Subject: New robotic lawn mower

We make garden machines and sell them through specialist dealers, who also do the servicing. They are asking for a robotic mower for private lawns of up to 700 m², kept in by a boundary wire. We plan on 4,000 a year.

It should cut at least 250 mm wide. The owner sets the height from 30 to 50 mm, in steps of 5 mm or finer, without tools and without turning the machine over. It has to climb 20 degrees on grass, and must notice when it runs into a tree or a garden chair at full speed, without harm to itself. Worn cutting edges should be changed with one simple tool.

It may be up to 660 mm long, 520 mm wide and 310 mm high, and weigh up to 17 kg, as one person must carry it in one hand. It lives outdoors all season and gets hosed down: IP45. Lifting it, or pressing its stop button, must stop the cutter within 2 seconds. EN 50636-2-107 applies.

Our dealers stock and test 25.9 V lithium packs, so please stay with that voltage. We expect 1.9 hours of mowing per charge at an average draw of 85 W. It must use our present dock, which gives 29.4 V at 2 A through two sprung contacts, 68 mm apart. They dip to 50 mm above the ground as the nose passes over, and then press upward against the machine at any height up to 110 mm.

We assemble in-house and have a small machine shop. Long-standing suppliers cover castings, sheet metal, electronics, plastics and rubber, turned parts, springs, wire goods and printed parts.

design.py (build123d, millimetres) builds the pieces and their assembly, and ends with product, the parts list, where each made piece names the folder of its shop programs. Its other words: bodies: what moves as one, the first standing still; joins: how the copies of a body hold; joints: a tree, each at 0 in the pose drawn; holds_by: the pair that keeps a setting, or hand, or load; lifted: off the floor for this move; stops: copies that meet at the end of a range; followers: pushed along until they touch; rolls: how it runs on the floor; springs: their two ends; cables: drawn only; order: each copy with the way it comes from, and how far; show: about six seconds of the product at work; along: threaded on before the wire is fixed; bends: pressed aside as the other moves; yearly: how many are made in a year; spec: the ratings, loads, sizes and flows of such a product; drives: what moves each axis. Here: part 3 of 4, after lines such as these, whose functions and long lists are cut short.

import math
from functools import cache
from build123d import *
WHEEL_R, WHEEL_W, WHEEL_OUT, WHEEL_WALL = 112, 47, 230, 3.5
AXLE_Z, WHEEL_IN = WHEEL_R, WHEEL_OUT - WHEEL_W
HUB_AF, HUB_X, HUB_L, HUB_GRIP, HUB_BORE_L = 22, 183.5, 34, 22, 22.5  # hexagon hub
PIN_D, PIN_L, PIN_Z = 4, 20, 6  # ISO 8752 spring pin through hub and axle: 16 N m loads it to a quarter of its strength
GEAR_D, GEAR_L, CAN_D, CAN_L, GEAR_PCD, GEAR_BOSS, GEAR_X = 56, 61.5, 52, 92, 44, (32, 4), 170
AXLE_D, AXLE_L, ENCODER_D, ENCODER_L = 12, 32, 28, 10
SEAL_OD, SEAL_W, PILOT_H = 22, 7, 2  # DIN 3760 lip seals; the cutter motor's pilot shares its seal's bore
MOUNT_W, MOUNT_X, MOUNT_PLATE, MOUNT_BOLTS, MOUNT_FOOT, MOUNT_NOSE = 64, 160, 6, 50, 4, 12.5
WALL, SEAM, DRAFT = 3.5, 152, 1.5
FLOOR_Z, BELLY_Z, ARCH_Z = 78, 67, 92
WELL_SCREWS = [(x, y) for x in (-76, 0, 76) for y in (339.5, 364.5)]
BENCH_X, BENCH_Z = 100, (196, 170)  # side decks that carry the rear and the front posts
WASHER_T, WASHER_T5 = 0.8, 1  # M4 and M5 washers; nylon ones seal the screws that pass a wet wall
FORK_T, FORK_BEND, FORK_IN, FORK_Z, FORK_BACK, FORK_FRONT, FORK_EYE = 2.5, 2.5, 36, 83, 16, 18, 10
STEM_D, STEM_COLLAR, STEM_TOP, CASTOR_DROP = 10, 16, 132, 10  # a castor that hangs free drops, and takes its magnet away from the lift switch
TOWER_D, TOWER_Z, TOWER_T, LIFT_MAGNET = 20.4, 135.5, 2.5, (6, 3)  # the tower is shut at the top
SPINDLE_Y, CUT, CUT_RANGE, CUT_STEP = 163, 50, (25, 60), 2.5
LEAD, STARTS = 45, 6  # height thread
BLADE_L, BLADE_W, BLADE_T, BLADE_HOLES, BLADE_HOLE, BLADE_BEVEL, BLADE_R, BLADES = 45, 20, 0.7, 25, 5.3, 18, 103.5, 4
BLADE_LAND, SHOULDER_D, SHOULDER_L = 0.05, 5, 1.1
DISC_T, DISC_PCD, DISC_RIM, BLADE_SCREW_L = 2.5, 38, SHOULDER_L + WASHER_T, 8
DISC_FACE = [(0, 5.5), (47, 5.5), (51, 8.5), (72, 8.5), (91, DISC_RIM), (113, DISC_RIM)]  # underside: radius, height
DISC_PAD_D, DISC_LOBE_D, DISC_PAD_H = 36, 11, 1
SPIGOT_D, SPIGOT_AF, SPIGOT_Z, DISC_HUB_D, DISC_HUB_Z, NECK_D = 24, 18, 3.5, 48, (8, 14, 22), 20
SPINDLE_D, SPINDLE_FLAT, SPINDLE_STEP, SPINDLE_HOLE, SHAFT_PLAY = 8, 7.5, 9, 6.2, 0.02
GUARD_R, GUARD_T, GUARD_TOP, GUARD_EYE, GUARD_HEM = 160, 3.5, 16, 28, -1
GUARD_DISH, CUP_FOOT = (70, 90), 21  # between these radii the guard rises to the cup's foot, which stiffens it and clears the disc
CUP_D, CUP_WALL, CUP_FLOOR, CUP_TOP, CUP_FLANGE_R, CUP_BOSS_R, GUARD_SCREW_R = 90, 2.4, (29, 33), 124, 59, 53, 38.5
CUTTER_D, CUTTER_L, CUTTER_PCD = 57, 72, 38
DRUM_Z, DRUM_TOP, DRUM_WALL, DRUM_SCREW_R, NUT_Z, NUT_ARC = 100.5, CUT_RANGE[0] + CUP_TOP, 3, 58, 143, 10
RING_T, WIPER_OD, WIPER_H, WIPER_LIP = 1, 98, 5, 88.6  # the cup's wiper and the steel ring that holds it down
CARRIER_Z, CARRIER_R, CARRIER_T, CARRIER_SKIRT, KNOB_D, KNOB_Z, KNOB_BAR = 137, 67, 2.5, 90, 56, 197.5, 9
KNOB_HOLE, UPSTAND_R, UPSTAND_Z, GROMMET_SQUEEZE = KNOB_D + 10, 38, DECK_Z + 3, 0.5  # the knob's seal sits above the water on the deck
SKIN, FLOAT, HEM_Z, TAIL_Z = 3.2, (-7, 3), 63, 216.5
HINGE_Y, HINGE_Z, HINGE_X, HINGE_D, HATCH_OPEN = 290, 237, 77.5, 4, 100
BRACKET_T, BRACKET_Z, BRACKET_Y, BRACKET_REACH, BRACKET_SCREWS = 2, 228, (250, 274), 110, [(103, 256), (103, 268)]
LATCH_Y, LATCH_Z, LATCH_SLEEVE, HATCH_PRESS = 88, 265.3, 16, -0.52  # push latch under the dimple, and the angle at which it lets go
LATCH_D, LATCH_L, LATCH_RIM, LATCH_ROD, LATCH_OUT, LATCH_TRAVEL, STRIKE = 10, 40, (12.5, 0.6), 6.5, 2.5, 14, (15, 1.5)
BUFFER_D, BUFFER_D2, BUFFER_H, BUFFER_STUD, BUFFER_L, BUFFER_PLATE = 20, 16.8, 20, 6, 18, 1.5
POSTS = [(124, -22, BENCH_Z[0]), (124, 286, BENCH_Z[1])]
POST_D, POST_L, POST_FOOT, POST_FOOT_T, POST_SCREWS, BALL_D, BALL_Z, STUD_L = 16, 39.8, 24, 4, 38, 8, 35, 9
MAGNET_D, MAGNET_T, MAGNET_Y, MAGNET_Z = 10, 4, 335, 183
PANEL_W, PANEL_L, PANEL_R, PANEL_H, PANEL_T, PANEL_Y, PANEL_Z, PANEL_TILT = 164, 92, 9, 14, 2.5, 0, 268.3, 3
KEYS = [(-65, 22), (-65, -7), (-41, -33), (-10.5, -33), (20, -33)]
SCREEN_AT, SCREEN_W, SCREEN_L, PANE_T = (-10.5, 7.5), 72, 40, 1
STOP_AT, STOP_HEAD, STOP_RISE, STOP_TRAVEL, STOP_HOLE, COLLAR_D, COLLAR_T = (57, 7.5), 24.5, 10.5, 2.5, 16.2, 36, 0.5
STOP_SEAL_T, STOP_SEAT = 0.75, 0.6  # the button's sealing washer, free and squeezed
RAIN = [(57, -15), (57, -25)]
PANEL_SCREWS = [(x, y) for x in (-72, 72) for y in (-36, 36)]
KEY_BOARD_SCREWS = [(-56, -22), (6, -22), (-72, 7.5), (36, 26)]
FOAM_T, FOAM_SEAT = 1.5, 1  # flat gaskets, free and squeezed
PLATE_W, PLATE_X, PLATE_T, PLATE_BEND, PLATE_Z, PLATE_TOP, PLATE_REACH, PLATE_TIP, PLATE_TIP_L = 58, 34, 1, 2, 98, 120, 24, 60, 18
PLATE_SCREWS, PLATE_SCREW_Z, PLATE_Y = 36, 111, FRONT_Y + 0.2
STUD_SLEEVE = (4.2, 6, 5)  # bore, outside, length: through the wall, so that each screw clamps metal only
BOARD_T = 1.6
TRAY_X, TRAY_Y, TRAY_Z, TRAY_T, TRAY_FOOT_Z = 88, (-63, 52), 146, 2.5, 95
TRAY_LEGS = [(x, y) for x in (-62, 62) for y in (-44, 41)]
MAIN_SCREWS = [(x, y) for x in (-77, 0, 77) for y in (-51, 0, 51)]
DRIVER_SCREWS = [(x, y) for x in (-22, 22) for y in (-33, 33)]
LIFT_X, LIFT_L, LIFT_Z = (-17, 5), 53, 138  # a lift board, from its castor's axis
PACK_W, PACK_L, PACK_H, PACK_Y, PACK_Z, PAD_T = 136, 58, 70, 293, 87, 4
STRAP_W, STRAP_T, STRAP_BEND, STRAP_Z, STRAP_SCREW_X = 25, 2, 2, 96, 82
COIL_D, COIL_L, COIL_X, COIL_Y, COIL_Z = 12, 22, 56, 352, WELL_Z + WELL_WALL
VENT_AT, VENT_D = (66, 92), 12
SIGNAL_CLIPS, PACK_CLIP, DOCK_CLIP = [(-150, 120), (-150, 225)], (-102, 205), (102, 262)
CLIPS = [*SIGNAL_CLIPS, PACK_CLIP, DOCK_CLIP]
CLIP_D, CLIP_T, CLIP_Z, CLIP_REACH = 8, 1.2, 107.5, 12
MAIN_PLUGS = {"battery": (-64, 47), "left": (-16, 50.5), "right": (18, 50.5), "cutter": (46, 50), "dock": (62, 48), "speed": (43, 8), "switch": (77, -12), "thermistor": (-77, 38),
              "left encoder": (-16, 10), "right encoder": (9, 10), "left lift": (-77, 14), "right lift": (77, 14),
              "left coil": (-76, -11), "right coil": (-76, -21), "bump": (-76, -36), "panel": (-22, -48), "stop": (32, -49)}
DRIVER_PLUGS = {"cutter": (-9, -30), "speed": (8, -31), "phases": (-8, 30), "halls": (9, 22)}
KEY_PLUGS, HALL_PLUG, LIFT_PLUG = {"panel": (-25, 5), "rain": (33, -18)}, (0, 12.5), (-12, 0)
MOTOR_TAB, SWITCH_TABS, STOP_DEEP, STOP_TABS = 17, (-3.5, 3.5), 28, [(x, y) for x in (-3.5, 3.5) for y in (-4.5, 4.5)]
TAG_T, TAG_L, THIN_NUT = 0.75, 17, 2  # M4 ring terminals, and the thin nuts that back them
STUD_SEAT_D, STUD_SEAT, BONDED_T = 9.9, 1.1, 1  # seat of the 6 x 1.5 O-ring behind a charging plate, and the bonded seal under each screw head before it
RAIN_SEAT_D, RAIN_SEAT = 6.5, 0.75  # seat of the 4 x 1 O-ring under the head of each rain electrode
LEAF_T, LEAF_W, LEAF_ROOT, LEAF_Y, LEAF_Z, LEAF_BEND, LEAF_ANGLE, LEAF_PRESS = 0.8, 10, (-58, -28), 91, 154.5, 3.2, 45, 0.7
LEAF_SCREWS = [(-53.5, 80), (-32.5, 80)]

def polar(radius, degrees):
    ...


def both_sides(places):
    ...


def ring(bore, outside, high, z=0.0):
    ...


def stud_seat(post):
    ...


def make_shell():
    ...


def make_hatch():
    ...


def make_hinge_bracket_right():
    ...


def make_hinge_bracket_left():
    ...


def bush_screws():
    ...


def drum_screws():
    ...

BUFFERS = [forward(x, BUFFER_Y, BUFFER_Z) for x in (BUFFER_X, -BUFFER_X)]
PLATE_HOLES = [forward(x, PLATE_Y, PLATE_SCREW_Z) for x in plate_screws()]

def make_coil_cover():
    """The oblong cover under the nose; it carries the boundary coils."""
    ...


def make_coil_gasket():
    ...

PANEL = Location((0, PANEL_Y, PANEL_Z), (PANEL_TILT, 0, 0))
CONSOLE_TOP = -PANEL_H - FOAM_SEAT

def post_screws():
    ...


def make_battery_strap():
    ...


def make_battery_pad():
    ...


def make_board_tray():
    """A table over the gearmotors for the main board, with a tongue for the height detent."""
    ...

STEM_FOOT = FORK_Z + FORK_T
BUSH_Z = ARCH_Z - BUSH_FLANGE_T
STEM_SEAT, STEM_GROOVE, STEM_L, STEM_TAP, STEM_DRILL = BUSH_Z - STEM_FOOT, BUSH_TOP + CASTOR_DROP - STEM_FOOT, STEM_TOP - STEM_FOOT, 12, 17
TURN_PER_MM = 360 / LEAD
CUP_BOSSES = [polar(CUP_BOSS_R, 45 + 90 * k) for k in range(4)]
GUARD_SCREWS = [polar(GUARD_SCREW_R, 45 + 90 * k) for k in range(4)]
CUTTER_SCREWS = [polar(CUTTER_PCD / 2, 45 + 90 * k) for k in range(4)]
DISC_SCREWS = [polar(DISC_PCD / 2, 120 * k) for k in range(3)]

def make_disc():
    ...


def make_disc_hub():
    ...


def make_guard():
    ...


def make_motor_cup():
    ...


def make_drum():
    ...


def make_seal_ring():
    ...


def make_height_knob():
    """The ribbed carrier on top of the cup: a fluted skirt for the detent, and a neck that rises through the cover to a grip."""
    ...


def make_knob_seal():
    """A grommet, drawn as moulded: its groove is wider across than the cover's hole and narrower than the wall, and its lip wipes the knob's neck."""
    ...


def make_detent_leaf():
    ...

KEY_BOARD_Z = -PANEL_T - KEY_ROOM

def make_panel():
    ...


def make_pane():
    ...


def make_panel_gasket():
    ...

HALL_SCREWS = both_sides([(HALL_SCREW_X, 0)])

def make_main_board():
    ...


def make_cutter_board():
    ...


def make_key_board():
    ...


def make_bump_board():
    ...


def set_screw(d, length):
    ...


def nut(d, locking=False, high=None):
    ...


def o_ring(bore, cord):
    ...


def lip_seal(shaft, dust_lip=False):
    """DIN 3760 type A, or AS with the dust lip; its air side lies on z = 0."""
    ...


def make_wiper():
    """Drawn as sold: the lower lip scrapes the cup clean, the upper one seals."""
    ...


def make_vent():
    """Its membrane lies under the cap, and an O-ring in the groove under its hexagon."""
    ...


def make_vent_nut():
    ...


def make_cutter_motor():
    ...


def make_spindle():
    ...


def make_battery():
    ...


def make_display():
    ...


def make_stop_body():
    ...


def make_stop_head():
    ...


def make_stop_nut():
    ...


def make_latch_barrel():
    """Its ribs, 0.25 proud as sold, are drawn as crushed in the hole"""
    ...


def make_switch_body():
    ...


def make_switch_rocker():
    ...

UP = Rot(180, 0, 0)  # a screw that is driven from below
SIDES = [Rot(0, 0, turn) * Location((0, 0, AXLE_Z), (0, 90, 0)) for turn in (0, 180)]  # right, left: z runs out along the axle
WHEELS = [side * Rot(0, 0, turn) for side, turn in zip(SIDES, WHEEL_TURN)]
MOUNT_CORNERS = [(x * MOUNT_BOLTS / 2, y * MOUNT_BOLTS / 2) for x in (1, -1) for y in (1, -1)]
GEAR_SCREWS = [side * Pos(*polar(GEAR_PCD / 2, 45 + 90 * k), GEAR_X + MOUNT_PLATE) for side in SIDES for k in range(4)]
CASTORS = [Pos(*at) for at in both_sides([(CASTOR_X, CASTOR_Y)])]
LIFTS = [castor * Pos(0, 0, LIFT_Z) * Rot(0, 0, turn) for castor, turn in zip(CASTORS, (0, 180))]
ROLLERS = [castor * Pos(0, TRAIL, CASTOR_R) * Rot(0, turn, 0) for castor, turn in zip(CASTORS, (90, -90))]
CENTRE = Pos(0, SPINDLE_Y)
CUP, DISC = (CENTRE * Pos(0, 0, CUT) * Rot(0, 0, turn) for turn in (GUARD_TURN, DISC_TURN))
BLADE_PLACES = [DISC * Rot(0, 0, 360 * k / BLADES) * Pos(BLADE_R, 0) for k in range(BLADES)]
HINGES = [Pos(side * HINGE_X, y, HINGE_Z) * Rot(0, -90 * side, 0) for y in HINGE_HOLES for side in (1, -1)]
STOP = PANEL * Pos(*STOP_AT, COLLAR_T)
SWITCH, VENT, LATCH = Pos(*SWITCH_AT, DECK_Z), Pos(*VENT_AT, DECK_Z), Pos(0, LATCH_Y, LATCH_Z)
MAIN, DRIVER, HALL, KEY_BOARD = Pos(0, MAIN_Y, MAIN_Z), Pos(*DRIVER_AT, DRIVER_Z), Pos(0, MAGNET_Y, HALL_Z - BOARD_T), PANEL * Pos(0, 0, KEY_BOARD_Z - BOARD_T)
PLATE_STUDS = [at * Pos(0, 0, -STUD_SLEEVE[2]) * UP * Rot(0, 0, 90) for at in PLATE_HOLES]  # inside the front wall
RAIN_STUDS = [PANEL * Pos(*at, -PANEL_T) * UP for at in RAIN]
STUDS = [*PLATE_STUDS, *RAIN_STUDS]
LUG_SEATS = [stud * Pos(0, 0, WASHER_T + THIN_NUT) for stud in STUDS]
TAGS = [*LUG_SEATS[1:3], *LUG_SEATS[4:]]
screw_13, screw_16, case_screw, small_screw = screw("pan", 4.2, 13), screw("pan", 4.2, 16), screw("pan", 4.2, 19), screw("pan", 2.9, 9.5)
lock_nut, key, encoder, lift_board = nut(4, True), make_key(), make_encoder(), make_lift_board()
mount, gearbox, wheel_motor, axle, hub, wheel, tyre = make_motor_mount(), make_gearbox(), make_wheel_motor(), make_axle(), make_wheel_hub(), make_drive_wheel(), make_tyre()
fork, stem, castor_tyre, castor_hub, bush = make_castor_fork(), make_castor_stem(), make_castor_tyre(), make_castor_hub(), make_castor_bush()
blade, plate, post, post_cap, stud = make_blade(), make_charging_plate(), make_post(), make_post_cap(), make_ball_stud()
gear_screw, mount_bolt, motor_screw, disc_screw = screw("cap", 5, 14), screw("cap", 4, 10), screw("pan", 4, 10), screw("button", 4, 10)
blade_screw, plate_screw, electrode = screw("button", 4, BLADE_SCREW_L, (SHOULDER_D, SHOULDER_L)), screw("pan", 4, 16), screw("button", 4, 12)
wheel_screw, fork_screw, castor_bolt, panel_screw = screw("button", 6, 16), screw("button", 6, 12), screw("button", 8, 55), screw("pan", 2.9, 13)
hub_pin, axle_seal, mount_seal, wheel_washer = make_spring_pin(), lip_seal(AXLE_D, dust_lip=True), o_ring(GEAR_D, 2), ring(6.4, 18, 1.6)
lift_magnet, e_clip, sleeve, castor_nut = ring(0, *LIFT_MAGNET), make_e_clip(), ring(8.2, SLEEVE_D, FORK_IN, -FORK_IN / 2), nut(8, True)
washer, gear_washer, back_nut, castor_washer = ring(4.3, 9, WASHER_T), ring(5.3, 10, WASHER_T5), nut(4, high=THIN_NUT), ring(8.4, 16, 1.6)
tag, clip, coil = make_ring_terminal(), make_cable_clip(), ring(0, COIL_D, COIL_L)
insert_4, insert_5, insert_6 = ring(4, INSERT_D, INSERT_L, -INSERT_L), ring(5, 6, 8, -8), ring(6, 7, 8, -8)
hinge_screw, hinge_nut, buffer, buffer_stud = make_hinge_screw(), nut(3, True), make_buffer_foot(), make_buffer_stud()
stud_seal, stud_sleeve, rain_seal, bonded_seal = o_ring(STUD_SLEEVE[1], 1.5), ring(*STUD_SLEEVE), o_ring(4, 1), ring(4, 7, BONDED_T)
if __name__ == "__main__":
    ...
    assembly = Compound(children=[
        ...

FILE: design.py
        *[side * Pos(0, 0, MOUNT_X) * mount for side in SIDES],  # Motor mount
        *[side * Pos(0, 0, MOUNT_X + 0.8) * mount_seal for side in SIDES],  # Mount O-ring
        *[side * Pos(0, 0, GEAR_X + MOUNT_NOSE) * UP * axle_seal for side in SIDES],  # Axle seal
        *[side * Pos(0, 0, GEAR_X) * gearbox for side in SIDES],  # Gearbox
        *[side * Pos(0, 0, GEAR_X) * wheel_motor for side in SIDES],  # Wheel motor
        *[side * Pos(0, 0, GEAR_X) * encoder for side in SIDES],  # Wheel encoder
        *[at * gear_washer for at in GEAR_SCREWS],  # Gearbox washer
        *[at * Pos(0, 0, WASHER_T5) * gear_screw for at in GEAR_SCREWS],  # Gearbox screw
        *[side * Pos(*at, MOUNT_X + MOUNT_FOOT) * mount_bolt for side in SIDES for at in MOUNT_CORNERS],  # Mount bolt
        *[side * Pos(*at, MOUNT_X) * insert_4 for side in SIDES for at in MOUNT_CORNERS],  # Mount insert
        *[at * Pos(0, 0, GEAR_X) * axle for at in WHEELS],  # Axle
        *[at * Pos(0, 0, HUB_X) * Rot(0, 0, -90) * hub for at in WHEELS],  # Wheel hub
        *[at * Pos(PIN_L / 2, 0, HUB_X + PIN_Z) * Rot(0, 90, 0) * hub_pin for at in WHEELS],  # Wheel hub pin
        *[at * Pos(0, 0, WHEEL_IN) * wheel for at in WHEELS],  # Drive wheel
        *[at * Pos(0, 0, WHEEL_IN) * tyre for at in WHEELS],  # Tyre
        *[at * Pos(0, 0, HUB_X + HUB_L + WHEEL_WALL) * wheel_washer for at in WHEELS],  # Wheel washer
        *[at * Pos(0, 0, HUB_X + HUB_L + WHEEL_WALL + 1.6) * wheel_screw for at in WHEELS],  # Wheel screw
        *[at * Pos(0, 0, BUSH_Z) * bush for at in CASTORS],  # Castor bush
        *[Pos(*at, BUSH_Z) * UP * small_screw for at in bush_screws()],  # Bush screw
        *[at * Pos(0, 0, STEM_TOP - LIFT_MAGNET[1]) * lift_magnet for at in CASTORS],  # Lift magnet
        *[at * Pos(0, 0, STEM_FOOT) * stem for at in CASTORS],  # Castor stem
        *[at * Pos(0, 0, STEM_FOOT + STEM_GROOVE) * e_clip for at in CASTORS],  # Castor clip
        *[at * fork for at in CASTORS],  # Castor fork
        *[at * Pos(0, 0, FORK_Z) * UP * fork_screw for at in CASTORS],  # Fork screw
        *[at * sleeve for at in ROLLERS],  # Castor sleeve
        *[at * castor_hub for at in ROLLERS],  # Castor wheel hub
        *[at * castor_tyre for at in ROLLERS],  # Castor wheel tyre
        *[at * UP * Pos(0, 0, FORK_IN / 2 + FORK_T) * castor_bolt for at in ROLLERS],  # Castor bolt

        *[at * Pos(0, 0, FORK_IN / 2 + FORK_T) * castor_washer for at in ROLLERS],  # Castor washer
        *[at * Pos(0, 0, FORK_IN / 2 + FORK_T + 1.6) * castor_nut for at in ROLLERS],  # Castor nut
        CENTRE * Pos(0, 0, DRUM_Z - RING_T - WIPER_H) * make_wiper(),  # Cup wiper-1
        CENTRE * Pos(0, 0, DRUM_Z - RING_T) * make_seal_ring(),  # Seal ring-1
        CENTRE * make_drum(),  # Drum-1
        *[CENTRE * Pos(*at, DRUM_Z + 3) * screw_16 for at in drum_screws()],  # Drum screw
        CUP * make_motor_cup(),  # Motor cup-1
        CUP * Pos(0, 0, CUP_FLOOR[1] - PILOT_H - 0.5 - SEAL_W) * lip_seal(SPINDLE_D),  # Spindle seal-1
        CUP * Pos(0, 0, CUP_FLOOR[1]) * UP * make_cutter_motor(),  # Cutter motor-1
        *[CUP * Pos(*at, CUP_FLOOR[0]) * UP * washer for at in CUTTER_SCREWS],  # Cutter motor washer
        *[CUP * Pos(*at, CUP_FLOOR[0] - WASHER_T) * UP * motor_screw for at in CUTTER_SCREWS],  # Cutter motor screw
        CUP * make_height_knob(),  # Height knob-1
        *[CUP * Pos(*at, CARRIER_Z + CARRIER_T) * screw_13 for at in CUP_BOSSES],  # Knob screw
        CUP * make_guard(),  # Guard-1
        *[CUP * Pos(*at, CUP_FOOT - GUARD_T) * UP * screw_13 for at in GUARD_SCREWS],  # Guard screw
        DISC * Pos(0, 0, CUP_FLOOR[1]) * Rot(0, 180, 0) * make_spindle(),  # Spindle-1
        DISC * make_disc_hub(),  # Disc hub-1
        DISC * Pos(SPINDLE_D / 2 - SPINDLE_FLAT - 6, 0, sum(DISC_HUB_Z[1:]) / 2) * Rot(0, -90, 0) * set_screw(4, 6),  # Disc hub set screw-1
        DISC * Pos(0, 0, SPIGOT_Z) * UP * nut(6, True),  # Spindle nut-1
        DISC * make_disc(),  # Disc-1
        *[DISC * Pos(*at, DISC_FACE[0][1] - DISC_PAD_H) * UP * disc_screw for at in DISC_SCREWS],  # Disc screw
        *[at * blade for at in BLADE_PLACES],  # Blade
        *[at * UP * blade_screw for at in BLADE_PLACES],  # Blade screw
        *[at * Pos(0, 0, SHOULDER_L) * washer for at in BLADE_PLACES],  # Blade washer
        *[at * Pos(0, 0, DISC_RIM) * UP * insert_4 for at in BLADE_PLACES],  # Blade insert
        Location() * make_board_tray(),  # Board tray-1
        *[Pos(*at, TRAY_FOOT_Z + TRAY_T) * screw_13 for at in TRAY_LEGS],  # Tray screw
        Location() * make_detent_leaf(),  # Detent leaf-1
        *[Pos(*at, TRAY_Z + TRAY_T + LEAF_T) * small_screw for at in LEAF_SCREWS],  # Leaf screw
        MAIN * make_main_board(),  # Main board-1
        *[MAIN * Pos(*at, BOARD_T) * small_screw for at in MAIN_SCREWS],  # Main board screw
        DRIVER * make_cutter_board(),  # Cutter board-1
        *[DRIVER * Pos(*at, BOARD_T) * small_screw for at in DRIVER_SCREWS],  # Cutter board screw
        HALL * make_bump_board(),  # Bump board-1
        *[HALL * Pos(*at) * UP * small_screw for at in HALL_SCREWS],  # Bump board screw
        *[at * lift_board for at in LIFTS],  # Lift board
        *[Pos(*at, LIFT_Z + BOARD_T) * small_screw for at in bush_screws()],  # Lift board screw
        Pos(0, PACK_Y, PACK_Z) * make_battery(),  # Battery-1
        Pos(0, PACK_Y, PACK_Z + PACK_H) * make_battery_pad(),  # Battery pad-1
        Pos(0, PACK_Y, STRAP_Z) * make_battery_strap(),  # Battery strap-1
        *[Pos(x, PACK_Y, STRAP_Z + STRAP_T) * screw_13 for x in (STRAP_SCREW_X, -STRAP_SCREW_X)],  # Strap screw
        Location() * make_coil_cover(),  # Coil cover-1
        Pos(0, 0, FLOOR_Z - FOAM_T) * make_coil_gasket(),  # Coil gasket-1
        *[Pos(*at, FLOOR_Z + WALL) * screw_13 for at in WELL_SCREWS],  # Coil cover screw
        *[Pos(x, COIL_Y, COIL_Z) * coil for x in (COIL_X, -COIL_X)],  # Boundary coil
        *[Pos(*at, CLIP_Z) * clip for at in CLIPS],  # Cable clip
        *[Pos(x + CLIP_REACH, y, CLIP_Z + 2 * CLIP_T) * screw_13 for x, y in CLIPS],  # Clip screw
        *[Pos(x, PLATE_Y, PLATE_Z) * plate for x in (PLATE_X, -PLATE_X)],  # Charging plate
        *[at * Pos(0, 0, PLATE_T) * bonded_seal for at in PLATE_HOLES],  # Bonded seal
        *[at * Pos(0, 0, PLATE_T + BONDED_T) * plate_screw for at in PLATE_HOLES],  # Plate screw
        *[at * Pos(0, 0, -STUD_SEAT / 2) * stud_seal for at in PLATE_HOLES],  # Stud O-ring
        *[at * Pos(0, 0, -STUD_SLEEVE[2]) * stud_sleeve for at in PLATE_HOLES],  # Stud sleeve
        *[at * washer for at in PLATE_STUDS],  # Stud washer
        *[at * washer for at in RAIN_STUDS],  # Sealing washer
        *[at * Pos(0, 0, WASHER_T) * back_nut for at in STUDS],  # Backing nut
        *[at * tag for at in TAGS],  # Ring terminal
        *[at * Pos(0, 0, TAG_T * (at in TAGS)) * lock_nut for at in LUG_SEATS],  # Terminal nut
        *[at * insert_6 for at in BUFFERS],  # Buffer insert
        *[at * UP * buffer_stud for at in BUFFERS],  # Buffer stud
        *[at * UP * buffer for at in BUFFERS],  # Buffer
        CENTRE * Pos(0, 0, UPSTAND_Z) * make_knob_seal(),  # Knob seal-1
        VENT * make_vent(),  # Vent-1
        VENT * Pos(0, 0, 0.55) * o_ring(VENT_D, 1.5),  # Vent O-ring-1
        VENT * Pos(0, 0, -WALL) * UP * make_vent_nut(),  # Vent nut-1
        SWITCH * make_switch_body(),  # Main switch-1
        SWITCH * make_switch_rocker(),  # Main switch rocker-1
        PANEL * make_panel(),  # Panel-1
        PANEL * Pos(0, 0, CONSOLE_TOP) * make_panel_gasket(),  # Panel gasket-1
        *[PANEL * Pos(*at, CONSOLE_TOP - WALL) * UP * panel_screw for at in PANEL_SCREWS],  # Panel screw
        PANEL * Pos(*SCREEN_AT, -PANE_T) * make_pane(),  # Pane-1
        PANEL * Pos(*SCREEN_AT, KEY_BOARD_Z) * make_display(),  # Display-1
        *[PANEL * Pos(*at) * key for at in KEYS[::4]],  # Orange key
        PANEL * Pos(*KEYS[1]) * key,  # Violet key-1
        PANEL * Pos(*KEYS[2]) * key,  # Blue key-1
        PANEL * Pos(*KEYS[3]) * key,  # Green key-1
        KEY_BOARD * make_key_board(),  # Key board-1
        *[KEY_BOARD * Pos(*at) * UP * small_screw for at in KEY_BOARD_SCREWS],  # Key board screw
        *[PANEL * Pos(*at, -RAIN_SEAT / 2) * rain_seal for at in RAIN],  # Electrode O-ring
        *[PANEL * Pos(*at) * electrode for at in RAIN],  # Rain electrode
        PANEL * Pos(*STOP_AT) * ring(STOP_HOLE, COLLAR_D, COLLAR_T),  # Stop collar-1
        STOP * ring(16, 19, STOP_SEAL_T),  # Stop button seal-1
        STOP * make_stop_body(),  # Stop button body-1
        STOP * make_stop_head(),  # Stop button head-1
        PANEL * Pos(*STOP_AT, -PANEL_T) * make_stop_nut(),  # Stop button nut-1
        *[Pos(*at) * post for at in both_sides(POSTS)],  # Shell post
        *[Pos(*at) * post_cap for at in both_sides(POSTS)],  # Post cap
        *[Pos(x, y, z + 2.5) * screw_13 for x, y, z in post_screws()],  # Post screw
        Location() * make_shell(),  # Shell-1
        *[Pos(x, y, stud_seat((x, y, z))) * UP * insert_5 for x, y, z in both_sides(POSTS)],  # Stud insert
        *[Pos(x, y, z + BALL_Z) * stud for x, y, z in both_sides(POSTS)],  # Ball stud
        Pos(0, MAGNET_Y, MAGNET_Z) * ring(0, MAGNET_D, MAGNET_T),  # Bump magnet-1
        LATCH * make_latch_barrel(),  # Push latch-1
        LATCH * ring(0, LATCH_ROD, 2 * LATCH_TRAVEL, LATCH_OUT - 2 * LATCH_TRAVEL),  # Push latch plunger-1
        Location() * make_hinge_bracket_right(),  # Right hinge bracket-1
        Location() * make_hinge_bracket_left(),  # Left hinge bracket-1
        *[Pos(*at, BRACKET_Z - BRACKET_T) * UP * small_screw for at in both_sides(BRACKET_SCREWS)],  # Bracket screw
        *[at * hinge_screw for at in HINGES],  # Hinge screw
        *[at * UP * Pos(0, 0, BRACKET_T) * hinge_nut for at in HINGES],  # Hinge nut
        Location() * make_hatch(),  # Hatch-1
        LATCH * ring(3.2, *STRIKE, LATCH_OUT),  # Latch strike-1
    ])


# ---------------------------------------------------------------- product
def spot(place, x=0.0, y=0.0, z=0.0):
    return [round(v, 3) for v in (place * Pos(x, y, z)).position]


def way(place, x=0.0, y=0.0, z=1.0):
    return [round(v, 5) for v in (place * Pos(x, y, z)).position - place.position]


def copies(name, first, last=0):
    """copies("Nut", 4) is Nut-1 to Nut-4; copies("Nut", 5, 8) is Nut-5 to Nut-8."""
    return [f"{name}-{k}" for k in (range(first, last + 1) if last else range(1, first + 1))]


def made(name, material, finish, **more):
    return {name: {"folder": name.lower().replace(" ", "_"), "material": material, "finish": finish, **more}}


def unit(bought, material, finish, grams, **more):
    return {"bought": bought, "material": material, "finish": finish, "grams": grams, **more}


def thread(male, d, pitch, start, end):
    return {"male": male, "d": d, "pitch": pitch, "from": list(start), "to": list(end)}


def tapped_face(pcd, d, pitch, deep):
    return [thread(False, d, pitch, (*at, 0), (*at, -deep)) for at in (polar(pcd / 2, 45 + 90 * k) for k in range(4))]


def put(names, direction=(0, 0, 1), travel=30, **more):
    return {"put": [names] if isinstance(names, str) else names, "from": list(direction), "travel": travel, **more}


def cable(d, colour, *points):
    """A cable through points on the chassis, or (body, point); it leaves and arrives straight."""
    stops = [p if isinstance(p[0], str) else ("chassis", p) for p in points]
    spots = [Vector(*p) for _, p in stops]
    ways = [(b - a).normalized() for a, b in zip(spots, spots[1:])]
    return {"d": d, "finish": f"{colour} plastic", "through": [[body, list(p), [round(v, 3) for v in (a + b).normalized()]] for (body, p), a, b in zip(stops, ways[:1] + ways, ways + ways[-1:])]}


def plug(board, at, pin=0.0, rise=14):
    """The way out of a plug that stands on a board; pin is the distance along its row."""
    return [spot(board, at[0] + pin, at[1], BOARD_T * (rise > 0) + z) for z in (0, rise)]


GEARMOTOR = "planetary gear motor 56 mm, 24 V, 30 rpm, 10 N m, 100:1, with a two-channel Hall encoder, round 12 mm stainless shaft with a 4 mm cross hole"
CUTTER_MOTOR = "brushless motor 57 mm, 24 V 60 W, 3000 rpm, with Hall sensors"
CASTOR_WHEEL = "castor wheel 76 x 30, bore 12, plain bearing, grey rubber tread, 50 kg"
BUFFER = "rubber foot with stud 20 x 20, M6 x 18, 16 kg"
STOP_BUTTON = "emergency stop button 16 mm, 25 mm head, twist release, 2 NC, 24 V 3 A, IP65"
MAIN_SWITCH = "sealed round rocker switch, hole 20, on-off, 10 A 30 V DC, IP65 with panel seal"
PUSH_LATCH = "magnetic push latch 10 x 40, drill-in, 14 mm travel, 8 N"
BLACK, DOWN = "#1c1c1e plastic", (0, 0, -1)
PANEL_UP, PANEL_DOWN = way(PANEL), way(PANEL, z=-1)
HANDS = {1: "right", 2: "left"}
# The machine screws, set screw and studs that have no lock nut are bought with a nylon locking patch; the cup's wiper and the castors' stems are greased; listed as plain parts
STANDARD = {"TAPPING 4.2x19": ["Case screw"], "TAPPING 4.2x16": ["Drum screw"],
            "TAPPING 4.2x13": ["Knob screw", "Guard screw", "Tray screw", "Strap screw", "Clip screw", "Post screw", "Coil cover screw"],
            "TAPPING 2.9x9.5": ["Leaf screw", "Main board screw", "Cutter board screw", "Bump board screw", "Lift board screw", "Key board screw", "Bracket screw", "Bush screw"],
            "TAPPING 2.9x13": ["Panel screw"], "ISO4762 M5x14": ["Gearbox screw"], "ISO4762 M4x10": ["Mount bolt"],
            "ISO7045 M4x10": ["Cutter motor screw"], "ISO7045 M4x16": ["Plate screw"], "ISO7380 M4x10": ["Disc screw"], "ISO7380 M4x12": ["Rain electrode"],
            "ISO7380 M6x12": ["Fork screw"], "ISO7380 M6x16": ["Wheel screw"], "ISO7380 M8x55": ["Castor bolt"],
            "ISO4026 M4x6": ["Disc hub set screw"],
            "ISO10511 M3": ["Hinge nut"], "ISO10511 M4": ["Terminal nut"], "ISO7040 M6": ["Spindle nut"], "ISO7040 M8": ["Castor nut"], "ISO4035 M4": ["Backing nut"],
            "NYLON M4": ["Sealing washer", "Cutter motor washer"], "NYLON M5": ["Gearbox washer"], "ISO7089 M4": ["Blade washer", "Stud washer"], "ISO7089 M8": ["Castor washer"],
            "DIN6799 7": ["Castor clip"], "INSERT M4x6": ["Mount insert", "Blade insert"], "INSERT M5x8": ["Stud insert"], "INSERT M6x8": ["Buffer insert"],
            "ORING 56x2": ["Mount O-ring"], "ORING 12x1.5": ["Vent O-ring"], "ORING 6x1.5": ["Stud O-ring"], "ORING 4x1": ["Electrode O-ring"], "MAGNET 10x4": ["Bump magnet"], "MAGNET 6x3": ["Lift magnet"]}
STAINLESS = ["Gearbox screw", "Mount bolt", "Disc screw", "Rain electrode", "Fork screw", "Wheel screw", "Castor bolt", "Castor clip", "Bush screw", "Blade washer", "Plate screw", "Stud washer", "Backing nut", "Terminal nut"]


def drive_steps(k):
    out, back = way(SIDES[k - 1]), way(SIDES[k - 1], z=-1)
    four = (4 * k - 3, 4 * k)
    return [{"group": f"{HANDS[k]} drive", "steps": [
                {"put": [f"Motor mount-{k}"]}, put([f"Gearbox-{k}", f"Wheel motor-{k}", f"Wheel encoder-{k}", f"Axle-{k}"], back, 60), put(copies("Gearbox washer", *four), out), put(copies("Gearbox screw", *four), out),
                put(f"Axle seal-{k}", out, 40), put(f"Mount O-ring-{k}", back, 165), put(f"Wheel hub-{k}", out), put(f"Wheel hub pin-{k}", way(WHEELS[k - 1], 1, 0, 0))]},
            put(copies("Mount insert", *four), out), put(f"@{HANDS[k]} drive", out, 180), put(copies("Mount bolt", *four), out, 40)]


def wheel_steps(k):
    out = way(SIDES[k - 1])
    return [{"group": f"{HANDS[k]} tyred wheel", "steps": [{"put": [f"Drive wheel-{k}"]}, put(f"Tyre-{k}", out, 70)]}, put(f"@{HANDS[k]} tyred wheel", out, 70), put(f"Wheel washer-{k}", out), put(f"Wheel screw-{k}", out)]


def castor_steps(k):
    out, back = way(ROLLERS[k - 1]), way(ROLLERS[k - 1], z=-1)
    return [{"group": f"{HANDS[k]} castor", "steps": [{"put": [f"Castor fork-{k}"]}, put(f"Castor stem-{k}"), put(f"Fork screw-{k}", DOWN, 70),
                                                      put(f"Castor bush-{k}", travel=60), put(f"Castor clip-{k}", (-1, 0, 0), 16), put(f"Lift magnet-{k}")]},
            put(f"@{HANDS[k]} castor", DOWN, 70), put(copies("Bush screw", 2 * k - 1, 2 * k), DOWN, 70),
            {"group": f"{HANDS[k]} castor wheel", "steps": [{"put": [f"Castor wheel hub-{k}", f"Castor wheel tyre-{k}"]}, put(f"Castor sleeve-{k}", out, 50)]},
            put(f"@{HANDS[k]} castor wheel", DOWN, 70), put(f"Castor bolt-{k}", back, 65), put(f"Castor washer-{k}", out), put(f"Castor nut-{k}", out)]


def bracket_steps(k):
    hand = HANDS[k]
    return [{"group": f"{hand} bracket", "steps": [{"put": [f"{hand.title()} hinge bracket-1"]}, put(f"Hinge screw-{k + 2}", way(HINGES[k + 1]), 18), put(f"Hinge nut-{k + 2}", way(HINGES[k + 1], z=-1), 40)]},
            put(f"@{hand} bracket", DOWN)]


def pair(d, route):
    """A red and a black lead side by side; route gives the points of the first (-1) and the second (1)."""
    return [cable(d, colour, *route(side)) for colour, side in (("red", -1), ("black", 1))]


def motor_leads(k):
    """The two leads of a wheel motor, and the four-core lead of its encoder."""
    side, at, tab = 3 - 2 * k, MAIN_PLUGS[HANDS[k]], GEAR_X - GEAR_L - CAN_L - 3.5
    power = pair(2, lambda s: [*plug(MAIN, at, 2 * s), (side * 12 + 2 * s, 54, 179), (side * 7 + 2 * s, 66, 166), (side * 7 + 2 * s, 64, 142), (side * 8 + 2 * s, 46, AXLE_Z - s * MOTOR_TAB + 2 + 2 * s),
                               (side * tab, 20, AXLE_Z - s * MOTOR_TAB), (side * tab, 2.4, AXLE_Z - s * MOTOR_TAB)])
    end = plug(MAIN, MAIN_PLUGS[f"{HANDS[k]} encoder"])[::-1]
    return [*power, cable(3, "grey", (side * (tab - 1.5), ENCODER_D / 2, AXLE_Z), (side * (tab - 1.5), 30, AXLE_Z), (side * 16, 62, 118), (side * 15, 74, 146), (side * 16, 66, 180), (side * 20, 40, 187), (end[0][0], 12, 183), *end)]


def loop(centre, radius, heights, angles):
    """Points on a lead that lies in a spiral, from one height and angle to the other."""
    count = round(abs(angles[1] - angles[0]) / 45)
    return [spot(Pos(*centre), *polar(radius, angles[0] + (angles[1] - angles[0]) * k / count), heights[0] + (heights[1] - heights[0]) * k / count) for k in range(count + 1)]


def through_clips(x, z, clips=SIGNAL_CLIPS):
    return [(cx + x, cy + run, CLIP_Z + CLIP_T + CLIP_D / 2 + z) for cx, cy in clips[::-1] for run in (10, -10)]


def cutter_lead(d, colour, name, s):
    """It lies in a loop round the knob's neck, which pays out as the cup turns through its 280 degrees."""
    outer = [spot(CENTRE, *polar(76 - 2 * s, angle), 201) for angle in (5, -30, -65, -100)]
    inner = [(57, -93 + 2 * s, 148), (39 + 2 * s, -76, 147.5), (37.5 + 2 * s, -42, 147.5), (37.5 + 2 * s, -10, 146), (37.5 + 2 * s, 3, CARRIER_Z - 3), (33 + 2 * s, 5, 120), (20 + 2 * s, 5, CUP_FLOOR[1] + CUTTER_L + 6), (20 + 2 * s, 5, CUP_FLOOR[1] + CUTTER_L)]
    return cable(d, colour, *plug(DRIVER, DRIVER_PLUGS[name], 0, 22), (108 + 4 * s, 210 + 3 * s, 166), (82 + 3 * s, 208 + 2 * s, 188), *outer, *(("cup", spot(CUP, *polar(r, angle), z)) for r, angle, z in inner))


def coil_leads(side, hand):
    def route(s):
        x, z, top = 1.1 * side, 0.75 * s - 1.85, (side * COIL_X + 2 * s, COIL_Y, COIL_Z + COIL_L)
        across_nose = [(40, 346, 109 + s), (-60, 338, 111 + s)] if side > 0 else []
        at = MAIN_PLUGS[f"{hand} coil"]
        end = plug(MAIN, (at[0], at[1] + 1.25 * s))[::-1]
        return [top, (*top[:2], 96), *across_nose, (-108 + 3 * x, 312, 112 + z), *through_clips(x, z), (-128 + 3 * x, 62, 158 + z), (-95, end[0][1] + 6, 181), *end]
    return pair(1.4, route)


# Pack: 25.9 V (29.4 full), through an XT30 plug and a 15 A fuse. Its thermistor has a lead of its own.
# Motor rail: 25.9 V, 12.2 A peak, behind MOSFET Q3, which ramps it up, and the 16 A relay K1. At rest K1 puts a 2.2 ohm resistor across it, which brakes all three motors with no supply.
#   The processor reads the rail, and tries Q3 and K1 singly before each start; it closes K1 0.2 s after Q3 has shut, when a bleeder has emptied the link between them.
# Control supply: from pack or dock through a 1 A fuse and the main switch. It feeds K1's coil, 5 V 0.5 A (step-down converter), 3.3 V 0.15 A and the brake's reservoir; switched off, the mower is dead on its dock too.
# Dock: 29.4 V 2 A through a 4 A fuse, MOSFET Q4 and a blocking diode; the processor charges only from 0 to 45 C, and ends the charge.
# Wheel motors: a DRV8870 each on the main board (3.6 A peak, read at its shunt; shorted to brake), red and black 1 mm2 leads. Their encoders: grey leads to two timers.
# Cutter motor: MC33035 and six MOSFETs on the cutter board (2.8 A, limited to 5 A), one lead for the phases and one for the Hall sensors.
#   Its brake shorts the windings (time constant 0.3 s) unless the main board holds it off; the control supply feeds it, and 4700 uF do so for 1.5 s after that has gone.
# Stop button: one contact drops K1, the other shuts Q3 and puts the blade brake on, both without the processor.
# Lift: a Hall switch over each castor's stem, green leads; when both castors drop, or both leads are off, a gate puts the blade brake on. Tilt, and a tail that is lifted: accelerometer and wheel currents.
# Bump: four Hall sensors under the shell's magnet, white lead. Boundary coils: a twisted pair each to the amplifier. Keys, display and rain electrodes: key board, flat cable.
# No two plugs of different use on a board fit each other's sockets. The leads of switch, stop button, key board and bump board lie in loops, and are plugged with the cover 200 mm off the tub.
CABLES = [
    *pair(3, lambda s: [(-58 + 2 * s, PACK_Y - PACK_L / 2, 134), (-58 + 2 * s, 252, 134), (-94 + 2 * s, 234, 117), *through_clips(1.6 * s, -1, [PACK_CLIP]), (-94 + 2 * s, 140, 146), (-78 + 2 * s, 76, 168), (-66 + 2 * s, 52, 182), *plug(MAIN, MAIN_PLUGS["battery"], 2.5 * s, 20)[::-1]]),
    cable(2.2, "white", (-58, PACK_Y - PACK_L / 2, 142), (-58, 252, 142), (-94, 234, 123), *through_clips(0, 2.2, [PACK_CLIP]), (-100, 140, 150), (-90, 76, 168), (-80, 44, 177), *plug(MAIN, MAIN_PLUGS["thermistor"])[::-1]),
    *[cable(1.6, "red", spot(SWITCH, 0, y, -22), spot(SWITCH, 0, y, -30), (-84, 84 + s, 178), (-114 - s, 44, 172), (-120 - s, -12, 172), (-104 - s, -46 - s, 180), (-66, -54 - s, 192), (0, -56 - s, 200), (58, -54 - s, 198), (78 + 2 * s, -32, 184),
            *plug(MAIN, (MAIN_PLUGS["switch"][0], MAIN_PLUGS["switch"][1] + 2 * s))[::-1]) for s, y in zip((-1, 1), SWITCH_TABS)],
    *motor_leads(1), *motor_leads(2),
    *pair(2, lambda s: [spot(TAGS[s > 0], TAG_L, 0, 1.65), spot(TAGS[s > 0], TAG_L + 6, 0, 1.65), (-16 * s + 12, 370 + 2 * s, 146), (62, 358 + 2 * s, 148), (98 + 2 * s, 310, 136), *through_clips(1.2 * s, -1.2, [DOCK_CLIP]), (92 + 2 * s, 218, 138), (88 + 2 * s, 163, 150), (76 + 2 * s, 84, 178),
                        (64 + 2 * s, 52, 187), *plug(MAIN, MAIN_PLUGS["dock"], 2.75 * s, 22)[::-1]]),
    *pair(2.2, lambda s: [*plug(MAIN, MAIN_PLUGS["cutter"], 1.5 * s, 16), (54 + 2 * s, 58, 178), (96 + 2 * s, 100, 160), *plug(DRIVER, DRIVER_PLUGS["cutter"], 2 * s, 20)[::-1]]),
    cable(3.8, "grey", *plug(MAIN, MAIN_PLUGS["speed"]), (56, 14, 182), (90, 44, 178), (116, 94, 160), *plug(DRIVER, DRIVER_PLUGS["speed"], 0, 20)[::-1]),
    cutter_lead(3.8, "black", "phases", -1), cutter_lead(3, "blue", "halls", 1),
    cable(1, "white", *plug(MAIN, MAIN_PLUGS["panel"], 0, 18), (-22, -44, 184), *((-24, run * y, z + dz) for run, z in ((1, 186), (-1, 196), (1, 206), (-1, 216)) for y, dz in ((28, 0), (34, 5), (28, 10))),
          (-25, -2, 226), *plug(KEY_BOARD, KEY_PLUGS["panel"], 0, -20)[::-1]),
    *[cable(1.4, "yellow" if x < 0 else "white", spot(STOP, x, y, -STOP_DEEP - 6), spot(STOP, x, y, -STOP_DEEP - 12), *loop((30, 0), 26 + 1.6 * k, (224, 197), (55, 595)), (14 + 2 * k, -34 + k, 194), (27 + 2.5 * k, -50, 184),
            *plug(MAIN, MAIN_PLUGS["stop"], 2.5 * k - 3.75)[::-1]) for k, (x, y) in enumerate(STOP_TABS)],
    *[cable(1.2, "blue", spot(tag, TAG_L, 0, 1.65), spot(tag, TAG_L + 1, 0, 1.65), spot(PANEL, 75, y, -11.5), spot(PANEL, 66, y, -14), spot(PANEL, 54, y, -22), *plug(KEY_BOARD, KEY_PLUGS["rain"], 2 * k - 1, -9)[::-1])
      for k, (tag, (_, y)) in enumerate(zip(TAGS[2:], RAIN))],
    *coil_leads(-1, "left"), *coil_leads(1, "right"),
    cable(3.4, "white", *plug(HALL, HALL_PLUG, 0, -12), (22, 338, 138), (76, 336, 130), (98, 351, 127), (76, 366, 124), (0, 364, 122), (-60, 346, 122), (-108, 326, 122), *through_clips(-1.2, 1.7), (-138, 60, 162), (-104, -24, 182), (-82, -40, 180),
          *plug(MAIN, MAIN_PLUGS["bump"])[::-1]),
    cable(2.4, "green", *plug(LIFTS[0], LIFT_PLUG, 0, 10), (126, 334, 156), (110, 314, 140), *through_clips(0, 1.8, [DOCK_CLIP]), (96, 218, 143), (93, 163, 155), (96, 70, 180), (84, 20, 184), *plug(MAIN, MAIN_PLUGS["right lift"])[::-1]),
    cable(2.4, "green", *plug(LIFTS[1], LIFT_PLUG, 0, 10), (-128, 332, 156), (-130, 308, 136), *through_clips(2.1, 1.2), (-118, 66, 158), (-90, 18, 180), *plug(MAIN, MAIN_PLUGS["left lift"])[::-1]),
]

product = {
    "name": "Robotic lawn mower",
    "yearly": 4000,
    "pieces": {
        **made("Shell", "ASA", "#12a53a plastic"), **made("Hatch", "ASA", "#3a3a3e plastic"),
        **made("Tub", "PP-GF30", BLACK), **made("Cover", "PP-GF30", BLACK), **made("Coil cover", "PP-GF30", BLACK),
        **made("Drive wheel", "PP-GF30", BLACK), **made("Tyre", "TPE", "#2a2a2c plastic"), **made("Guard", "PP-GF30", BLACK), **made("Disc", "PA6-GF30", "#23262f plastic"),
        **made("Motor mount", "PA6-GF30", BLACK), **made("Motor cup", "PBT-GF30", BLACK), **made("Drum", "PA6-GF30", BLACK), **made("Height knob", "acetal (POM)", BLACK),
        **made("Castor bush", "acetal (POM)", BLACK), **made("Board tray", "ABS", BLACK), **made("Post cap", "ABS", BLACK), **made("Panel", "ASA", "#38383a plastic"), **made("Pane", "PC", "clear"),
        **{f"{colour} key": {"folder": "key", "material": "silicone", "finish": f"{tint} plastic"} for colour, tint in (("Orange", "#ee7a45"), ("Violet", "#5a45a0"), ("Blue", "#2f86dc"), ("Green", "#62cf9a"))},
        **made("Shell post", "rubber EPDM", "black rubber"), **made("Knob seal", "rubber EPDM", "black rubber"),
        **made("Rim gasket", "foam", "black rubber"), **made("Panel gasket", "foam", "black rubber"), **made("Coil gasket", "foam", "black rubber"), **made("Battery pad", "foam", "black rubber"),
        **made("Blade", "stainless steel 420", "stainless steel"), **made("Charging plate", "stainless steel 304", "stainless steel"), **made("Castor fork", "steel DC01", "zinc steel"),
        **made("Battery strap", "galvanised steel DX51D", "zinc steel"), **made("Seal ring", "stainless steel 304", "stainless steel"),
        **made("Right hinge bracket", "stainless steel 304", "stainless steel"), **made("Left hinge bracket", "stainless steel 304", "stainless steel"),
        **made("Detent leaf", "stainless spring steel 301", "stainless steel", flexible=True),
        **made("Wheel hub", "stainless steel 303", "stainless steel"), **made("Disc hub", "aluminium 6061-T6", "aluminium"), **made("Castor stem", "stainless steel 303", "stainless steel"),
        **{k: v for name in ("Main board", "Cutter board", "Key board", "Bump board", "Lift board") for k, v in made(name, "FR4", "green plastic").items()},
        **{name: {"bought": part, **({"finish": "stainless steel"} if name in STAINLESS else {})} for part, names in STANDARD.items() for name in names},
        "Gearbox": unit(GEARMOTOR, "steel and zinc", "steel", 800, threads=tapped_face(GEAR_PCD, 5, 0.8, 10)),
        "Wheel motor": unit(GEARMOTOR, "zinc steel", "blackened steel", 900),
        "Wheel encoder": unit(GEARMOTOR, "pa6", "black plastic", 10),
        "Axle": unit(GEARMOTOR, "stainless steel 420", "stainless steel", 36),
        "Cutter motor": unit(CUTTER_MOTOR, "steel and aluminium", "blackened steel", 720, threads=tapped_face(CUTTER_PCD, 4, 0.7, 8)),
        "Spindle": unit(CUTTER_MOTOR, "stainless steel 420", "steel", 20, threads=[thread(True, 6, 1, (0, 0, CUP_FLOOR[1] - SPINDLE_STEP + 1), (0, 0, CUP_FLOOR[1] - SPINDLE_STEP + 14.6))]),
        "Axle seal": unit("rotary shaft seal 12 x 22 x 7, type AS, nbr", "rubber", "black rubber", 4.1),
        "Spindle seal": unit("rotary shaft seal 8 x 22 x 7, type A, nbr", "rubber", "black rubber", 4.8),
        "Cup wiper": unit("double-lip wiper ring 90 x 98 x 5, nbr", "rubber", "black rubber", 7),
        "Wheel hub pin": unit("slotted spring pin ISO 8752 4 x 20 C, martensitic stainless, heavy duty, 11.24 kN", "stainless steel 420", "stainless steel", 1.172),
        "Stud sleeve": unit("round spacer M4 x 5, bore 4.2, outside 6, stainless", "stainless steel 304", "stainless steel", 0.57),
        "Buffer": unit(BUFFER, "rubber", "black rubber", 5.9),
        "Buffer stud": unit(BUFFER, "zinc steel", "zinc steel", 6.4, threads=[thread(True, 6, 1, (0, 0, 0), (0, 0, BUFFER_L))]),
        "Vent": unit("pressure vent M12 x 1.5 with a PTFE membrane, IP67", "pa6", "black plastic", 2.5, threads=[thread(True, VENT_D, 1.5, (0, 0, 0), (0, 0, -10))]),
        "Vent nut": unit("thin panel nut M12x1.5, hexagon 15, 2.8 thick, brass", "brass", "nickel", 2.27, threads=[thread(False, VENT_D, 1.5, (0, 0, 0), (0, 0, 2.8))]),
        "Bonded seal": unit("bonded seal M4, 4.5 x 7 x 1, stainless ring with a nitrile lip", "stainless steel 304", "stainless steel", 0.2),
        "Wheel washer": unit("large or penny washer ISO7093 M6, 18 x 1.6, zinc steel", "mild steel", "zinc steel", 2.8),
        "Castor wheel hub": unit(CASTOR_WHEEL, "PP", "#7f9c92 plastic", 40),
        "Castor wheel tyre": unit(CASTOR_WHEEL, "rubber", "#6f7370 plastic", 65),
        "Castor sleeve": unit("castor axle sleeve 12 x 8.2 x 36, zinc steel", "mild steel", "zinc steel", 17),
        "Blade screw": unit("mower blade screw M4 x 8, shoulder 5 x 1.1, stainless", "stainless steel 304", "stainless steel", 1.3, threads=[thread(True, 4, 0.7, (0, 0, -SHOULDER_L), (0, 0, -BLADE_SCREW_L))]),
        "Hinge screw": unit("shoulder screw 4 x 6, M3, stainless", "stainless steel 304", "stainless steel", 1.7, threads=[thread(True, 3, 0.5, (0, 0, -1), (0, 0, -7))]),
        "Ball stud": unit("ball stud DIN 71803, ball 8, M5", "mild steel", "zinc steel", 5, threads=[thread(True, 5, 0.8, (0, 0, STUD_L), (0, 0, STUD_L + 7))]),
        "Battery": unit("lithium-ion pack 7S3P 25.9 V 6.6 Ah with protection board and thermistor", "cells in shrink sleeve", "blue plastic", 1200),
        "Boundary coil": unit("boundary pickup coil 10 mH on ferrite, in a rubber sleeve 12 x 22", "rubber", "black rubber", 9),
        "Display": unit("graphic LCD module 128 x 64 dots, 76 x 46, 3.3 V, backlit", "glass", "#c4d0c8 plastic", 32),
        "Stop button body": unit(STOP_BUTTON, "pa6", "black plastic", 9, threads=[thread(True, 16, 1, (0, 0, -0.5), (0, 0, -STOP_DEEP))]),
        "Stop button head": unit(STOP_BUTTON, "pa6", "#e8283c plastic", 4),
        "Stop button seal": unit(STOP_BUTTON, "rubber", "black rubber", 0.1),
        "Stop button nut": unit(STOP_BUTTON, "pa6", "grey plastic", 1.5, threads=[thread(False, 16, 1, (0, 0, 0), (0, 0, -4))]),
        "Stop collar": unit("yellow legend plate 36 for a 16 mm stop button", "PC", "#eee21c plastic", 0.5),
        "Main switch": unit(MAIN_SWITCH, "pa6", "black plastic", 4.1),
        "Main switch rocker": unit(MAIN_SWITCH, "pc", "red plastic", 1.6),
        "Push latch": unit(PUSH_LATCH, "pom", "grey plastic", 2.6),
        "Push latch plunger": unit(PUSH_LATCH, "pom", "white plastic", 2.1),
        "Latch strike": unit("strike plate 15 x 1.5 for a magnetic push latch", "zinc steel", "zinc steel", 1.9),
        "Ring terminal": unit("insulated ring lug for an M4 stud and 1 mm2 wire", "copper, tinned", "tin", 0.64),
        "Cable clip": unit("nylon P-clip 8 mm, 10 wide, M4, black", "pa6", "black plastic", 0.75),
    },
    "bodies": {
        "chassis": ["Tub-1"],
        **{f"{hand} wheel": [f"{name}-{k}" for name in ("Axle", "Wheel hub", "Wheel hub pin", "Drive wheel", "Tyre", "Wheel washer", "Wheel screw")] for k, hand in HANDS.items()},
        **{f"{hand} castor": [f"{name}-{k}" for name in ("Castor stem", "Lift magnet", "Castor clip", "Castor fork", "Fork screw", "Castor sleeve", "Castor bolt", "Castor washer", "Castor nut")] for k, hand in HANDS.items()},
        **{f"{hand} castor wheel": [f"Castor wheel hub-{k}", f"Castor wheel tyre-{k}"] for k, hand in HANDS.items()},
        "cup": ["Motor cup-1", "Spindle seal-1", "Cutter motor-1", "Height knob-1", "Guard-1", *copies("Cutter motor washer", 4), *copies("Cutter motor screw", 4), *copies("Knob screw", 4), *copies("Guard screw", 4)],
        "disc": ["Spindle-1", "Disc hub-1", "Disc hub set screw-1", "Spindle nut-1", "Disc-1", *copies("Disc screw", 3), *copies("Blade screw", BLADES), *copies("Blade washer", BLADES), *copies("Blade insert", BLADES)],
        **{f"blade {k}": [f"Blade-{k}"] for k in range(1, BLADES + 1)},
        "shell": ["Shell-1", "Bump magnet-1", "Right hinge bracket-1", "Left hinge bracket-1", *copies("Stud insert", 4), *copies("Ball stud", 4), "Push latch-1", *copies("Bracket screw", 4), *copies("Hinge screw", 4), *copies("Hinge nut", 4)],
        "hatch": ["Hatch-1", "Latch strike-1"],
        "latch plunger": ["Push latch plunger-1"],
        "stop head": ["Stop button head-1"],
        "rocker": ["Main switch rocker-1"],
    },

    "joins": [
        *([f"Tyre-{k}", f"Drive wheel-{k}", "overmould"] for k in HANDS), *([f"Wheel hub pin-{k}", f"{name}-{k}", "press"] for k in HANDS for name in ("Wheel hub", "Axle")),
        *([f"Axle seal-{k}", f"Motor mount-{k}", "press"] for k in HANDS), ["Spindle seal-1", "Motor cup-1", "press"],
        *([f"Lift magnet-{k}", f"Castor stem-{k}", "glue"] for k in HANDS),  # south pole up
        *([name, "Coil cover-1", "press"] for name in copies("Boundary coil", 2)),
        # Inserts are pressed in hot, so that the boss melts into their knurl
        *([name, host, "press"] for kind, count, host in (("Stud", 4, "Shell-1"), ("Mount", 8, "Tub-1"), ("Buffer", 2, "Tub-1"), ("Blade", BLADES, "Disc-1")) for name in copies(f"{kind} insert", count)),
        ["Bump magnet-1", "Shell-1", "glue"], ["Push latch-1", "Shell-1", "press"], ["Latch strike-1", "Hatch-1", "glue"], ["Stop collar-1", "Panel-1", "glue"],
        *([f"Ball stud-{k}", f"Shell post-{k}", "snap"] for k in range(1, 5)),  # between two bodies: each ball swivels in its rubber socket
        ["Pane-1", "Panel-1", "glue"], ["Battery pad-1", "Battery strap-1", "glue"], ["Display-1", "Key board-1", "solder"], ["Main switch-1", "Cover-1", "snap"],
    ],
    "joints": [
        *({"name": f"{hand} wheel", "type": "hinge", "on": "chassis", "moves": f"{hand} wheel", "at": spot(SIDES[k - 1], z=GEAR_X), "axis": [-1, 0, 0]} for k, hand in HANDS.items()),
        *({"name": f"{hand} castor swivel", "type": "turn-slide", "on": "chassis", "moves": f"{hand} castor", "at": spot(CASTORS[k - 1], z=ARCH_Z), "axis": [0, 0, 1], "range": {"slide": [-CASTOR_DROP, 0]}, "holds_by": "load", "lifted": True} for k, hand in HANDS.items()),
        *({"name": f"{hand} castor axle", "type": "hinge", "on": f"{hand} castor", "moves": f"{hand} castor wheel", "at": spot(ROLLERS[k - 1]), "axis": [-1, 0, 0]} for k, hand in HANDS.items()),
        {"name": "cutting height", "type": "screw", "on": "chassis", "moves": "cup", "at": [0, SPINDLE_Y, NUT_Z], "axis": [0, 0, 1], "pitch": LEAD,
         "range": [(h - CUT) * TURN_PER_MM for h in CUT_RANGE], "holds_by": ["Detent leaf-1", "Height knob-1"]},
        {"name": "spindle", "type": "hinge", "on": "cup", "moves": "disc", "at": spot(DISC, z=CUP_FLOOR[1]), "axis": [0, 0, 1]},
        *({"name": f"blade pivot {k}", "type": "hinge", "on": "disc", "moves": f"blade {k}", "at": spot(at, z=BLADE_T / 2), "axis": [0, 0, 1]} for k, at in enumerate(BLADE_PLACES, 1)),
        # The shell leans on its posts in x and y alike, into the buffers and at last up to the console
        {"name": "shell float", "type": "slide", "on": "chassis", "moves": "shell", "at": [0, SPINDLE_Y, BENCH_Z[0] + BALL_Z], "axis": [0, 1, 0], "range": list(FLOAT), "holds_by": ["Shell post-1", "Ball stud-1"]},
        # Shut, the hatch is held by the latch's magnet; open, it rests past centre on its stop screws; only between them by hand
        {"name": "hatch", "type": "hinge", "on": "shell", "moves": "hatch", "at": [0, HINGE_Y, HINGE_Z], "axis": [-1, 0, 0], "range": [HATCH_PRESS, HATCH_OPEN], "holds_by": "hand"},
        {"name": "latch", "type": "slide", "on": "shell", "moves": "latch plunger", "at": spot(LATCH), "axis": [0, 0, 1], "range": [LATCH_RIM[1] - LATCH_OUT, LATCH_TRAVEL]},
        {"name": "stop button", "type": "slide", "on": "chassis", "moves": "stop head", "at": spot(STOP), "axis": PANEL_DOWN, "range": [0, STOP_TRAVEL], "holds_by": ["Stop button head-1", "Stop button body-1"]},
        {"name": "main switch", "type": "hinge", "on": "chassis", "moves": "rocker", "at": spot(SWITCH), "axis": [1, 0, 0], "range": [0, 20], "holds_by": ["Main switch rocker-1", "Main switch-1"]},
    ],
    "stops": [
        {"joint": "cutting height", "at": (CUT_RANGE[0] - CUT) * TURN_PER_MM, "between": ["Motor cup-1", "Drum-1"]},
        {"joint": "cutting height", "at": (CUT_RANGE[1] - CUT) * TURN_PER_MM, "between": ["Guard-1", "Tub-1"]},
        *({"joint": f"{hand} castor swivel.slide", "at": at, "between": [f"{name}-{k}", f"Castor bush-{k}"]} for k, hand in HANDS.items() for at, name in ((0, "Castor stem"), (-CASTOR_DROP, "Castor clip"))),
        *({"joint": "shell float", "at": at, "between": ["Shell-1", "Cover-1"]} for at in FLOAT),
        {"joint": "hatch", "at": HATCH_PRESS, "between": ["Latch strike-1", "Push latch-1"]},
        *({"joint": "hatch", "at": HATCH_OPEN, "between": ["Hatch-1", name]} for name in copies("Hinge screw", 3, 4)),
    ],
    "followers": [{"joint": "latch", "between": ["Push latch plunger-1", "Latch strike-1"], "toward": 1}],
    "bends": [["Detent leaf-1", "Height knob-1"], *([name, "Shell-1"] for name in copies("Buffer", 2))],
    "springs": [{"copy": f"Shell post-{k}", "from": ["chassis", [x, y, z]], "to": ["shell", [x, y, z + BALL_Z]]} for k, (x, y, z) in enumerate(both_sides(POSTS), 1)],
    "drives": [
        *({"joint": f"{hand} wheel", "by": [f"Gearbox-{k}", f"Axle-{k}"], "rated": 10, "peak": 16, "speed": 180} for k, hand in HANDS.items()),
        {"joint": "spindle", "by": ["Cutter motor-1", "Spindle-1"], "rated": 0.19, "peak": 0.38, "speed": 18000},
    ],
    "rolls": {"along": [0, 1, 0], "wheels": [*([f"{hand} wheel", f"Tyre-{k}"] for k, hand in HANDS.items()), *([f"{hand} castor axle", f"Castor wheel tyre-{k}"] for k, hand in HANDS.items())]},
    "cables": CABLES,
    "order": [
        {"put": ["Tub-1"]},
        *drive_steps(1), *drive_steps(2), *castor_steps(1), *castor_steps(2),
        put(copies("Lift board", 2)), put(copies("Lift board screw", 4)),
